We sell accessories to guitarists, and many of them ask for a way to play harmonica with both hands on the guitar.
We want a harmonica neck holder: worn round the neck, it carries the instrument in front of the mouth.

1. Volume and cost: 60,000 a year, at a works cost of no more than €3.00 each, packed.
2. Instrument: the usual ten-hole harmonica, about 100 mm long, 27 mm deep and 20 mm thick, weighing 70 g. Some are 120 mm long and must fit too. Grip the 20 mm instrument with at least 20 N.
3. Changing instruments: between songs, with one hand and no tools. It should never take more than 60 N from the fingers, wherever they take hold.
4. Fit: room for a neck and collar 150 mm wide, and soft where it bears on the nape. The lips are 130 to 190 mm from the place on the upper chest where a holder rests.
5. Angle: the player sets any angle by hand, and it stays there when the mouth pushes on the instrument with 5 N.
6. Mass: no more than 140 g without the instrument.
7. Packing: it goes into a box 240 x 230 x 35 mm inside, ready to use without assembly by the buyer.
8. Environment: sweat, breath and gig bags. No red rust after 24 hours of neutral salt spray.
9. Our works: plastic moulding, turning, welding, press work, tube and wire forming, spring making, cutting of extrusions, finishing and hand assembly. Foundries, plating houses, and fastener and tube stockists are within easy reach.

---

**What the mouth and the hand ask for**

Two loads size the holder. The mouth pushes with 5 N on an instrument about 160 mm from the chest. The hand must open the clamp far enough for a 20 mm harmonica. I allow 25 mm of opening, so that the instrument goes in without scraping.

The other limits pull against each other. The neck needs 150 mm of width and the longest harmonica only 120 mm. The whole thing must pack into a box 35 mm deep and weigh under 140 g.

**A bow and a frame, hinged at the chest**

I split the holder into a U-shaped neck bow and a harmonica frame, hinged together at the bow's two ends. The hinge sets the angle, and it also lets the frame fold into the bow for packing. A rigid one-piece holder could do neither.

For the limbs I compare moulded nylon with steel wire. To match the stiffness of 3 mm steel wire, a solid nylon limb (2,500 MPa) has to be about 9 mm thick. The two frames would then weigh about 80 g instead of 60 g, which uses up the whole mass limit. Wire wins.

The mouth's push acts at most 172 mm from the pivots, the distance to the frame's far end. Each arm carries 5 x 172 / 2 = 430 N mm.

| Wire | Result |
|---|---|
| 2 mm | 430 / 0.785 = 548 MPa, so it bends for good |
| 3 mm | 430 / 2.65 = 162 MPa, against a yield of 355 MPa for S355 |
| 4 mm | adds 47 g and breaks the mass limit |

Both frames are therefore 3 mm S355 wire, zinc plated.

**From neck width to harmonica width**

The bow is 187 mm wide between wire centres. The narrowest place at the neck is between the pivot screw heads, at 170 mm.

The frame's arms run 63 mm from the pivots, then crank inward to two parallel guide legs 125 mm apart. A straight cross run joins the legs and forms the fixed jaw. The legs are 122 mm apart inside. At the jaw the corner bends reduce this to 121.2 mm, which still passes a 120 mm harmonica.

The guide legs lean 18° toward the player. With a 20 mm instrument fitted, its mouth edge is 158 mm from the pivots, near the middle of the range asked for.

The bow's back is a shallow arc, 190 mm from the pivots at its crown. A half circle of the same depth would lie across the corners of the folded frame.

**A jaw that opens with one hand**

A screw clamp with an M4 thread needs 36 turns for 25 mm. I use a sliding bar, pushed toward the cross run by a compression spring on each guide leg.

Each spring has 0.75 mm wire, 8.5 mm outside diameter and 15 active coils, which gives 0.46 N/mm. It is 55.5 mm long free and 48 mm fitted.

- Grip on a 20 mm harmonica: 2 x 0.46 x 27.5 = 25 N.
- Force at 25 mm of opening: 2 x 0.46 x 32.5 = 30 N.
- Travel until the coils close: 48 - 18 x 0.75 = 34.5 mm.

Shorter springs with half the coils and no preload would need 46 N at 25 mm, before any friction.

**Keeping the bar from jamming**

The bar is an angle of 1.2 mm DC01 strip, 144 mm long. Its lip stops the back of the harmonica and takes the mouth's push. The lip also stiffens the bar. With 60 N in the middle of a 125 mm span, a flat 17 mm strip would see about 460 MPa and bend. The angle sees about a quarter of that.

A single 1.2 mm sheet is too short a guide on the legs. I hem a tab back behind each end, which makes the guide 12 mm long and gives the spring its seat.

The worst grip is one finger on the middle of the lip, whose edge is 8.3 mm from the plane of the legs. At a friction of 0.17 a 6 mm guide would open at 30 / (1 - 2 x 0.17 x 8.3 / 6) = 57 N, but above 0.18 it would need more than 60 N, and at 0.36 it would lock. At that same 0.36 the 12 mm guide needs 30 / (1 - 2 x 0.36 x 8.3 / 12) = 60 N. The price is 3 mm more depth at the bar's ends, and 3 g.

The lip is bent to 100° for the same reason. At 90° its edge would be 9.4 mm out and the force 69 N.

The slots are open at the bar's ends. One end can lead the other without wedging, and the bar goes onto a fully bent frame. Closed holes 125 mm apart could not pass the arms, which stand 181 mm apart.

**Pivots that hold any angle**

Toothed washers would hold in steps and cut the zinc, so I use plain friction. An M4 screw passes through both wire eyes and a wing nut squeezes them together. Fingers give about 0.8 N m, so the clamping force is 0.8 / (0.2 x 0.004) = 1,000 N.

Eye on eye, at a radius of 3.65 mm and a friction of 0.15, holds 0.55 N m a side. The mouth asks for 0.43 N m. Friction under the screw head adds to this, but I don't count on it.

**Wire ends without welds**

Welded eyes would mean 240,000 welds a year, each cleaned before plating. The cost aim rules that out. Each eye is bent from the wire's own end.

The ends leave the CNC bender as open hooks with the same 4.5 mm centre-line radius as the corners, so one bend tool serves both. Sleeves, springs and washers pass over the hooks after plating. A small press then closes each hook to a 4.3 mm bore. The straight tail ends less than 1 mm from the leg, so the screw cannot escape sideways.

The spring seats need a stop on the guide legs. Instead of fitting collars, I pinch two ears out of each leg, 4.7 mm across, behind a washer with a 3.2 mm bore. The ears point in line with the mouth's push, where they make up for the wire pinched away.

The bar comes from a progressive die, then is tumbled and zinc plated. The springs are coiled and nickel plated.

**Soft parts and bought parts**

One clear TPU tube, 6 mm outside with a 2.8 mm bore, is cut to two lengths: 172 mm for the nape and 116 mm for the jaw. It stretches over the 3 mm wire and grips it without glue.

Screws, wing nuts and washers are standard, and all are bought zinc plated. Screws and nuts that are only blackened would rust in the salt spray. The pivot stack is 8 mm thick and the nut 4 mm, so an M4 x 16 screw passes right through.

**Order of assembly**

1. Push the jaw sleeve, warm and soaped, over a hook of the frame and round to the cross run.
2. Slide the bar down from between the arms; the cranks lead its slots onto the legs.
3. Add the springs and seat washers, hold them back, pinch the ears and close the hooks.
4. Push the neck sleeve onto the bow and close its hooks.
5. Set the frame's eyes inside the bow's. Fit screws, washers and wing nuts.

**Check against the brief**

Two changes called for below are not yet in the model: its arms are still of fixed length, and its wire is still S355.

- **Volume:** not shown. The processes all suit 60,000 a year, but the times for bending, closing hooks and hand assembly have to be worked out.
- **Cost:** not costed; the sum for a packed holder must be set against the €3.00 before release. Weld-free eyes, one bend tool, one tube section and standard fasteners serve it.
- **Instrument:** met, 121.2 mm clear at the tightest place and 25 N of grip at 20 mm.
- **Changing by hand:** to be tested. Pressed at both ends, in line with the legs, the bar needs 30 N. Pressed on the lip it needs over 60 N once friction passes 0.36, and it locks at about 0.72. The friction between plated bar and plated wire has still to be measured, and must stay below 0.36. Whether the hand that opens the clamp can also put the instrument in is to be tested.
- **Fit:** neck width met, 170 mm. Softness to be tested on players. Reach missed at the ends of the range: it is fixed at 158 mm, up to 32 mm from what some players need. The arms must be made adjustable, to bring the lips' whole 130 to 190 mm within reach, and that needs another joint on each side. Its cost, its hold against the mouth's push and its mass, with 15 g to spare, have to be worked out.
- **Angle:** to be tested. The calculation gives 1.1 N m against 0.86 N m, but it depends on friction and on a firmly turned nut. Arms let out for lips at 190 mm raise the 0.86 to about 5 x (0.172 + 0.032) = 1.02 N m, so the pivots must be tested at that length too.
- **Mass:** met, 125 g.
- **Packing:** met, about 212 x 203 x 22 mm folded, with the wings turned any way.
- **Rust:** to be tested. Closing a hook stretches the zinc by about 8%, and the ears are pinched after plating. The screws and wing nuts are zinc plated too, and the pivots' hold has to be tested with these, as zinc changes the friction in the thread.

One more trade-off and one weakness remain. The closed springs are the clamp's only end stop. The soft wire that bends so easily also takes a set from a knock of about 11 N at the jaw, unless the pivots turn first (355 x 2.65 x 2 / 172). That is too little for life in a gig bag and stays open: both frames need wire of a higher yield, and the tight eyes and pinched ears must be tried in it.

design.py (build123d, millimetres) builds the pieces and their assembly, and ends with product, the parts list, where each made piece names the folder of its shop programs. Its other words: bodies: what moves as one, the first standing still; joints: a tree, each at 0 in the pose drawn; after: joints that move first; holds_by: the pair that keeps a setting, or hand, or load; lifted: off the floor for this move; stops: copies that meet at the end of a range; springs: their two ends; order: each copy with the way it comes from, and how far; show: about six seconds of the product at work; stands: false if it is held, hung or bolted down; set: formed after fitting; comes_out: pulls right out; along: threaded on before the wire is fixed; carries: the load of its use; yearly: how many are made in a year; spec: the ratings, loads, sizes and flows of such a product.

FILE: design.py
from build123d import *


# Wire of both frames
WIRE_STEEL = "structural steel S355"
WIRE = 3
BEND_R = 4.5
EYE_R = 3.65  # its bore of 4.3 is the close clearance hole for M4
EYE_WRAP = 213  # closed to a teardrop, which keeps the screw captive
HOOK_R = BEND_R  # each eye is an open hook until sleeves, springs and washers are on the wire
EYE_TAIL = 6
END_CHAMFER = 0.3

# Neck bow
BOW_SPAN = 187
BOW_LEG = 162
BOW_RISE = 28

# Harmonica frame
ARM = 63
KINK = 18  # the clamp leans toward the player, side view
CRANK = 29
GUIDE = 81
GUIDE_SPAN = 125  # takes a harmonica 120 long, clear of the corners
LUG_SPAN, LUG_LENGTH, LUG_T, LUG_CORE = 4.7, 2, 0.7, 1.8  # ears pinched out of each leg, in line with the mouth's push

SLEEVE_D = 6
SLEEVE_BORE = 2.8  # stretched over the wire, so that it neither rolls nor creeps
NECK_SLEEVE = 172
JAW_SLEEVE = GUIDE_SPAN - 2 * BEND_R

# Clamp bar
BAR_LENGTH = 144
BAR_T = 1.2
BAR_BEND_R = BAR_T / 2
BAR_CORNER = 3
LIP = 8
LIP_ANGLE = 100  # brings its edge, where a finger pushes, nearer to the legs
SHELF = 17
SLOT_W, SLOT_FROM_LIP = 3.3, 10  # open to the ends: the bar goes onto the bent frame, and one end may lead
SLOT_PLAY = 0.5  # between a leg and the slot's bottom
# A forked tab is hemmed back at each end. It seats the spring, and its second slot keeps the bar from tipping
HEM_R, HEM_Z = 4.8, -4.1  # makes the guide 12 long, so that a push on the lip does not jam it
TAB_W, TAB_CORNER = 19, 1.5
PRONG_W, PRONG_REACH, PRONG_R = 1.8, 6, 0.8
RELIEF = 2

# Springs
SPRING_D, SPRING_WIRE, SPRING_COILS = 8.5, 0.75, 15
SPRING_FITTED = 48
SPRING_FREE = 55.5
STROKE = SPRING_FITTED - (SPRING_COILS + 3) * SPRING_WIRE  # until the coils close, with unground ends; a harmonica needs 25

# Bought parts: M4 screws ISO 7045, washers ISO 7093, wing nuts DIN 315
THREAD, PITCH = 4, 0.7
SCREW_LENGTH, HEAD_D, HEAD_H, HEAD_RIM = 16, 8, 3.1, 1.3
RECESS_D, RECESS_W, RECESS_DEPTH, RECESS_ANGLE = 4.4, 1, 2.2, 55
WASHER_D, WASHER_T = 12, 1
PIVOT_BORE = 4.3
SEAT_BORE = 3.2
NUT_BASE_D, NUT_TOP_D, NUT_H = 8, 7, 4
WING_T, WING_TIP_R, WING_KNEE_R, WING_EDGE_R = 1.6, 0.8, 6, 0.5
WING = [(3, 0), (4.8, 0), (7.5, 2.6), (10.3, 7.6), (7, 10.4), (4.7, 5.4), (3, 3.8)]  # radius, height

PIVOT_Z = 10
FOLD = 12.4
SWING = 357.4  # right round, until the bar meets the sleeve from behind
WING_TURN = 35

# Places along the pivot axis
BOW_X = BOW_SPAN / 2
ARM_X = BOW_X - WIRE
HEAD_X = ARM_X - WIRE / 2 - WASHER_T
NUT_X = BOW_X + WIRE / 2 + WASHER_T

# The clamp's plane starts at the end of the arms; places along it
CLAMP = Pos(0, -ARM, -EYE_R) * Rot(KINK, 0, 0)
GUIDE_X = GUIDE_SPAN / 2
JAW_Y = -CRANK - GUIDE
BAR_Y = JAW_Y + SLEEVE_D / 2 + BAR_T
TAB_Y = BAR_Y + 2 * HEM_R + BAR_T
SEAT_Y = TAB_Y + SPRING_FITTED
LUG_Y = SEAT_Y + WASHER_T + LUG_LENGTH / 2

# Places on the bar
BAR_X = BAR_LENGTH / 2
SLOT_X = GUIDE_X - WIRE / 2 - SLOT_PLAY
LEDGE_Z = SLOT_FROM_LIP - SHELF
BEND_Z = SLOT_FROM_LIP - BAR_T - BAR_BEND_R
LIP_FLAT = LIP - BAR_T - BAR_BEND_R
TAB_X = BAR_X - TAB_W
RELIEF_Z = HEM_Z + BAR_T / 2
PRONG_X = GUIDE_X + PRONG_REACH
PRONG_ROOT_X = SLOT_X - PRONG_W
PRONG_Z = SLOT_W / 2 + PRONG_W


def with_eyes(middle, x, way, radius):
    """A wire's centre line with an eye round the X axis at each end; a larger radius opens it to a hook.
    The legs leave above the axis (way 1) or below it (-1)."""
    edges = list(middle)
    for side in (-x, x):
        with BuildLine(Plane.YZ.offset(side)) as eye:
            curl = CenterArc((0, (EYE_R - radius) * way), radius, 90 * way, -EYE_WRAP * EYE_R / radius * way)
            Line(curl @ 1, curl @ 1 + (curl % 1) * EYE_TAIL)
        edges += eye.edges()
    return Wire(edges)


def bow_arc():
    with BuildLine(Plane.XY.offset(EYE_R)) as arc:
        ThreePointArc((-BOW_X, -BOW_LEG), (0, -BOW_LEG - BOW_RISE), (BOW_X, -BOW_LEG))
    return arc.edge()


def bow_path(radius=EYE_R):
    arc = bow_arc()
    with BuildLine() as middle:
        Line((-BOW_X, 0, EYE_R), arc @ 0)
        add(arc)
        Line(arc @ 1, (BOW_X, 0, EYE_R))
        fillet(middle.vertices().group_by(Axis.Y)[0], BEND_R)
    return with_eyes(middle.edges(), BOW_X, 1, radius)


def sleeve_path():
    arc = bow_arc()
    bare = (1 - NECK_SLEEVE / arc.length) / 2
    return arc.trim(bare, 1 - bare)


def frame_path(radius=EYE_R):
    corners = [(ARM_X, 0), (GUIDE_X, -CRANK), (GUIDE_X, JAW_Y)]
    right = [Vector(ARM_X, 0, -EYE_R), *((CLAMP * Pos(*c)).position for c in corners)]
    left = [Vector(-p.X, p.Y, p.Z) for p in right]
    with BuildLine() as middle:
        FilletPolyline(*left, *reversed(right), radius=BEND_R)
    return with_eyes(middle.edges(), ARM_X, -1, radius)


def bent_wire(path):
    with BuildPart() as wire:
        with BuildSketch(Plane(path @ 0, z_dir=path % 0)):
            Circle(WIRE / 2)
        sweep(path=path)
        chamfer(wire.faces().filter_by(GeomType.PLANE).edges(), END_CHAMFER)
    return wire.part


def make_neck_bow():
    return bent_wire(bow_path())


def make_harmonica_frame():
    lugs = [CLAMP * Pos(x, LUG_Y) * Rot(0, 90, 0) for x in (-GUIDE_X, GUIDE_X)]
    with BuildPart() as frame:
        add(bent_wire(frame_path()))
        with Locations(*lugs):
            with GridLocations(LUG_CORE + WIRE, 0, 2, 1):
                Box(WIRE, LUG_LENGTH, 2 * WIRE, mode=Mode.SUBTRACT)
        with BuildSketch(*lugs):
            RectangleRounded(LUG_SPAN, LUG_LENGTH, LUG_T / 2)
        extrude(amount=LUG_T / 2, both=True)
    return frame.part


def make_clamp_bar():
    """An angle: the shelf stands on y = 0 with its slots on the X axis, the lip points to -Y, the tabs lie toward +Y."""
    with BuildPart() as bar:
        # Shelf and lip
        with BuildSketch(Plane.YZ):
            with BuildLine():
                bend = JernArc((-BAR_T / 2, BEND_Z), (0, 1), BAR_BEND_R + BAR_T / 2, LIP_ANGLE)
                Line((-BAR_T / 2, LEDGE_Z), bend @ 0)
                PolarLine(bend @ 1, LIP_FLAT, 90 + LIP_ANGLE)
            trace(line_width=BAR_T)
        extrude(amount=BAR_X)
        # Room for the hem, and its relief
        with BuildSketch(Plane.XZ):
            with Locations((TAB_X, HEM_Z)):
                Rectangle(TAB_W, SHELF, align=(Align.MIN, Align.MAX))
            with Locations((TAB_X - RELIEF / 2, RELIEF_Z - SHELF / 2)):
                SlotOverall(SHELF, RELIEF, rotation=90)
        extrude(amount=BAR_T, mode=Mode.SUBTRACT)
        # Hem and tab
        with BuildSketch(Plane.XY.offset(HEM_Z)), Locations((TAB_X, 0)):
            Rectangle(TAB_W, BAR_T, align=(Align.MIN, Align.MAX))
        revolve(axis=Axis((0, HEM_R, HEM_Z), (1, 0, 0)), revolution_arc=180)
        with BuildSketch(Plane.XZ.offset(-2 * HEM_R)) as tab:
            Polygon((TAB_X, HEM_Z), (BAR_X, HEM_Z), (BAR_X, 0), (PRONG_X, 0), (PRONG_X, PRONG_Z), (PRONG_ROOT_X, PRONG_Z), align=None)
            fillet(tab.vertices().sort_by_distance((PRONG_ROOT_X, PRONG_Z))[0], BAR_CORNER)
        extrude(amount=-BAR_T)
        # Slot through shelf and tab
        with BuildSketch(Plane.XZ), Locations((BAR_X, 0)):
            SlotOverall(2 * (BAR_X - SLOT_X), SLOT_W)
        extrude(amount=SHELF, both=True, mode=Mode.SUBTRACT)
        # Corners
        across = bar.edges().filter_by(Axis.Y)
        fillet(across.filter_by_position(Axis.X, PRONG_X, PRONG_X), PRONG_R)
        fillet(across.filter_by_position(Axis.X, BAR_X, BAR_X).filter_by_position(Axis.Z, -SLOT_W, SLOT_W), TAB_CORNER)
        fillet(across.group_by(Axis.Z)[0].sort_by(Axis.X)[-1], TAB_CORNER)
        fillet(bar.edges().group_by(Axis.X)[-1].sort_by(Axis.Y)[0], BAR_CORNER)
        mirror(about=Plane.YZ)
    return bar.part


def make_neck_sleeve():
    path = sleeve_path()
    with BuildPart() as sleeve:
        with BuildSketch(Plane(path @ 0, z_dir=path % 0)):
            Circle(SLEEVE_D / 2)
            Circle(SLEEVE_BORE / 2, mode=Mode.SUBTRACT)
        sweep(path=path)
    return sleeve.part


def make_jaw_sleeve():
    with BuildPart() as sleeve:
        with BuildSketch(Plane.YZ):
            Circle(SLEEVE_D / 2)
            Circle(SLEEVE_BORE / 2, mode=Mode.SUBTRACT)
        extrude(amount=JAW_SLEEVE / 2, both=True)
    return sleeve.part


def ring(outside, bore, height):
    with BuildPart() as part:
        with BuildSketch():
            Circle(outside / 2)
            Circle(bore / 2, mode=Mode.SUBTRACT)
        extrude(amount=height)
    return part.part


def make_spring():
    return ring(SPRING_D, SPRING_D - 2 * SPRING_WIRE, SPRING_FITTED)


def make_seat_washer():
    return ring(WASHER_D, SEAT_BORE, WASHER_T)


def make_pivot_washer():
    return ring(WASHER_D, PIVOT_BORE, WASHER_T)


def make_pivot_screw():
    """Pan head screw ISO 7045 with a cross recess."""
    with BuildPart() as screw:
        with BuildSketch(Plane.XZ):
            with BuildLine():
                Polyline((0, HEAD_H), (0, -SCREW_LENGTH), (THREAD / 2, -SCREW_LENGTH), (THREAD / 2, 0), (HEAD_D / 2, 0), (HEAD_D / 2, HEAD_RIM))
                TangentArc((0, HEAD_H), (HEAD_D / 2, HEAD_RIM), tangent=(1, 0))
            make_face()
        revolve(axis=Axis.Z)
        chamfer(screw.edges().sort_by(Axis.Z)[0], PITCH / 2)
        with BuildSketch(Plane.XZ.shift_origin((0, 0, HEAD_H)), Plane.YZ.shift_origin((0, 0, HEAD_H))):
            Trapezoid(RECESS_D, RECESS_DEPTH, RECESS_ANGLE, rotation=180, align=(Align.CENTER, Align.MIN))
        extrude(amount=RECESS_W / 2, both=True, mode=Mode.SUBTRACT)
    return screw.part


def make_wing_nut():
    """Wing nut DIN 315 with square-ended wings."""
    with BuildPart() as nut:
        with BuildSketch(Plane.XZ) as wing:
            Polygon(*WING, align=None)
            fillet(wing.vertices().sort_by(Axis.Y)[-2:], WING_TIP_R)
            fillet([wing.vertices().sort_by_distance(WING[knee])[0] for knee in (2, 5)], WING_KNEE_R)
        extrude(amount=WING_T / 2, both=True)
        fillet(nut.edges().filter_by(Plane.XZ), WING_EDGE_R)
        mirror(about=Plane.YZ)
        Cone(NUT_BASE_D / 2, NUT_TOP_D / 2, NUT_H, align=(Align.CENTER, Align.CENTER, Align.MIN))
        Hole(THREAD / 2)
    return nut.part


ON_BOW = Pos(0, 0, PIVOT_Z)
ON_FRAME = ON_BOW * Rot(-FOLD, 0, 0)
ON_CLAMP = ON_FRAME * CLAMP
SIDES = (-1, 1)


def on_pivot(side, x, facing=1):
    """A place on the pivot axis; its Z points outward, or inward with facing = -1."""
    return ON_BOW * Pos(side * x, 0, 0) * Rot(WING_TURN + 90, 0, 0) * Rot(0, side * facing * 90, 0)


def on_guide(side, y):
    """A place on a guide leg; its Z points to the pivots."""
    return ON_CLAMP * Pos(side * GUIDE_X, y, 0) * Rot(-90, 0, 0)


if __name__ == "__main__":
    spring, screw, nut = make_spring(), make_pivot_screw(), make_wing_nut()
    seat, washer = make_seat_washer(), make_pivot_washer()
    assembly = Compound(children=[
        ON_BOW * make_neck_bow(),  # Neck bow-1
        ON_BOW * make_neck_sleeve(),  # Neck sleeve-1
        ON_FRAME * make_harmonica_frame(),  # Harmonica frame-1
        ON_CLAMP * Pos(0, JAW_Y, 0) * make_jaw_sleeve(),  # Jaw sleeve-1
        ON_CLAMP * Pos(0, BAR_Y, 0) * make_clamp_bar(),  # Clamp bar-1
        *[on_guide(side, TAB_Y) * spring for side in SIDES],  # Spring
        *[on_guide(side, SEAT_Y) * seat for side in SIDES],  # Seat washer
        *[on_pivot(side, x) * washer for x in (HEAD_X, NUT_X - WASHER_T) for side in SIDES],  # Pivot washer
        *[on_pivot(side, HEAD_X, -1) * screw for side in SIDES],  # Pivot screw
        *[on_pivot(side, NUT_X) * nut for side in SIDES],  # Wing nut
    ])


def at(place):
    return list(place.position)


OPENING = list(Plane(on_guide(1, 0)).z_dir)
HANDS = dict(zip(("left", "right"), SIDES))
NUT_OFF = round((HEAD_X + SCREW_LENGTH - NUT_X) / PITCH * 360)
LOOSE = {"left nut": 180, "right nut": 180}
TIGHT = {"left nut": 0, "right nut": 0}

product = {
    "name": "Harmonica neck holder",
    "yearly": 60000,
    "stands": False,
    "pieces": {
        "Neck bow": {"folder": "neck_bow", "material": WIRE_STEEL, "finish": "zinc steel", "set": True},
        "Harmonica frame": {"folder": "harmonica_frame", "material": WIRE_STEEL, "finish": "zinc steel", "set": True},
        "Clamp bar": {"folder": "clamp_bar", "material": "steel DC01", "finish": "zinc steel"},
        "Spring": {"folder": "spring", "material": "spring steel", "finish": "nickel"},
        "Neck sleeve": {"folder": "neck_sleeve", "material": "TPU", "finish": "clear"},
        "Jaw sleeve": {"folder": "jaw_sleeve", "material": "TPU", "finish": "clear"},
        "Seat washer": {"bought": "penny washer 3.2 x 12 x 1", "material": "steel", "finish": "zinc steel"},
        "Pivot washer": {"bought": "large washer 4.3 x 12 x 1, ISO 7093", "material": "steel", "finish": "zinc steel"},
        "Pivot screw": {"bought": "ISO7045 M4x16", "finish": "zinc steel"},
        "Wing nut": {"bought": "wing nut M4, 20 across, DIN 315", "material": "steel", "finish": "zinc steel",
                     "threads": [{"male": False, "d": THREAD, "pitch": PITCH, "from": [0, 0, 0], "to": [0, 0, NUT_H]}]},
    },
    "bodies": {
        "bow": ["Neck bow-1", "Neck sleeve-1"],
        "left screw": ["Pivot screw-1"],
        "right screw": ["Pivot screw-2"],
        "frame": ["Harmonica frame-1", "Jaw sleeve-1", "Seat washer-1", "Seat washer-2", "Spring-1", "Spring-2"],
        "bar": ["Clamp bar-1"],
        "left nut": ["Wing nut-1"],
        "right nut": ["Wing nut-2"],
    },
    "joints": [
        # The screws turn in the eyes only while their nuts are slack; free hinges
        *[{"name": f"{hand} screw", "type": "hinge", "on": "bow", "moves": f"{hand} screw", "at": at(on_pivot(side, HEAD_X)), "axis": [side, 0, 0]}
          for hand, side in HANDS.items()],
        *[{"name": f"{hand} nut", "type": "screw", "on": f"{hand} screw", "moves": f"{hand} nut", "at": at(on_pivot(side, NUT_X)), "axis": [side, 0, 0],
           "pitch": PITCH, "range": [0, NUT_OFF], "comes_out": True} for hand, side in HANDS.items()],
        # On both sides the nut squeezes the two eyes together between their washers
        {"name": "swing", "type": "hinge", "on": "bow", "moves": "frame", "at": at(ON_BOW), "axis": [-1, 0, 0], "range": [0, SWING],
         "after": LOOSE, "lifted": True, "holds_by": ["Neck bow-1", "Harmonica frame-1"]},
        # The stroke ends on the closed springs
        {"name": "clamp", "type": "slide", "on": "frame", "moves": "bar", "at": at(on_guide(0, BAR_Y)), "axis": OPENING, "range": [0, STROKE]},
    ],
    "stops": [
        {"joint": "swing", "at": 0, "between": ["Clamp bar-1", "Neck sleeve-1"]},
        {"joint": "swing", "at": SWING, "between": ["Clamp bar-1", "Neck sleeve-1"]},
        {"joint": "clamp", "at": 0, "between": ["Clamp bar-1", "Jaw sleeve-1"]},
    ],
    "springs": [{"copy": f"Spring-{n}", "from": ["bar", at(on_guide(side, TAB_Y))], "to": ["frame", at(on_guide(side, SEAT_Y))]}
                for n, side in enumerate(SIDES, 1)],
    "order": [
        # Both wires are fully bent and plated. Sleeves (warm and soaped), springs and washers go on over the open hooks
        {"group": "clamp", "steps": [
            {"put": ["Harmonica frame-1"]},
            {"put": ["Jaw sleeve-1"], "along": "Harmonica frame-1"},
            # The bar starts between the arms, and the cranks lead its slots onto the legs
            {"put": ["Clamp bar-1"], "from": OPENING, "travel": CRANK + GUIDE},
            {"put": ["Spring-1", "Spring-2"], "along": "Harmonica frame-1"},
            {"put": ["Seat washer-1", "Seat washer-2"], "along": "Harmonica frame-1"},
        ]},
        {"put": ["Neck bow-1"]},
        {"put": ["Neck sleeve-1"], "along": "Neck bow-1"},
        # Lugs are pinched and hooks closed before the two frames meet
        {"put": ["@clamp"], "from": [0, 0, 1], "travel": 40},
        {"group": "left pin", "steps": [{"put": ["Pivot screw-1"]}, {"put": ["Pivot washer-1"], "from": [-1, 0, 0], "travel": 20}]},
        {"group": "right pin", "steps": [{"put": ["Pivot screw-2"]}, {"put": ["Pivot washer-2"], "from": [1, 0, 0], "travel": 20}]},
        {"put": ["@left pin"], "from": [1, 0, 0], "travel": 25},
        {"put": ["@right pin"], "from": [-1, 0, 0], "travel": 25},
        {"put": ["Pivot washer-3"], "from": [-1, 0, 0], "travel": 15},
        {"put": ["Pivot washer-4"], "from": [1, 0, 0], "travel": 15},
        {"put": ["Wing nut-1"], "from": [-1, 0, 0], "travel": 15},
        {"put": ["Wing nut-2"], "from": [1, 0, 0], "travel": 15},
    ],
    "carries": [{"on": ["Clamp bar-1"], "newtons": 5, "way": [0, 0, 1]}],  # the push of the mouth
    "spec": {"size": [210, 200, None], "grams": 125},
    "show": [
        {"move": LOOSE, "seconds": 0.8},
        {"move": {"swing": 60}, "seconds": 1.6},
        {"move": TIGHT, "seconds": 0.8},
        {"move": {"clamp": 25}, "seconds": 1.6},
        {"move": {"clamp": 0}, "seconds": 1.2},
    ],
}
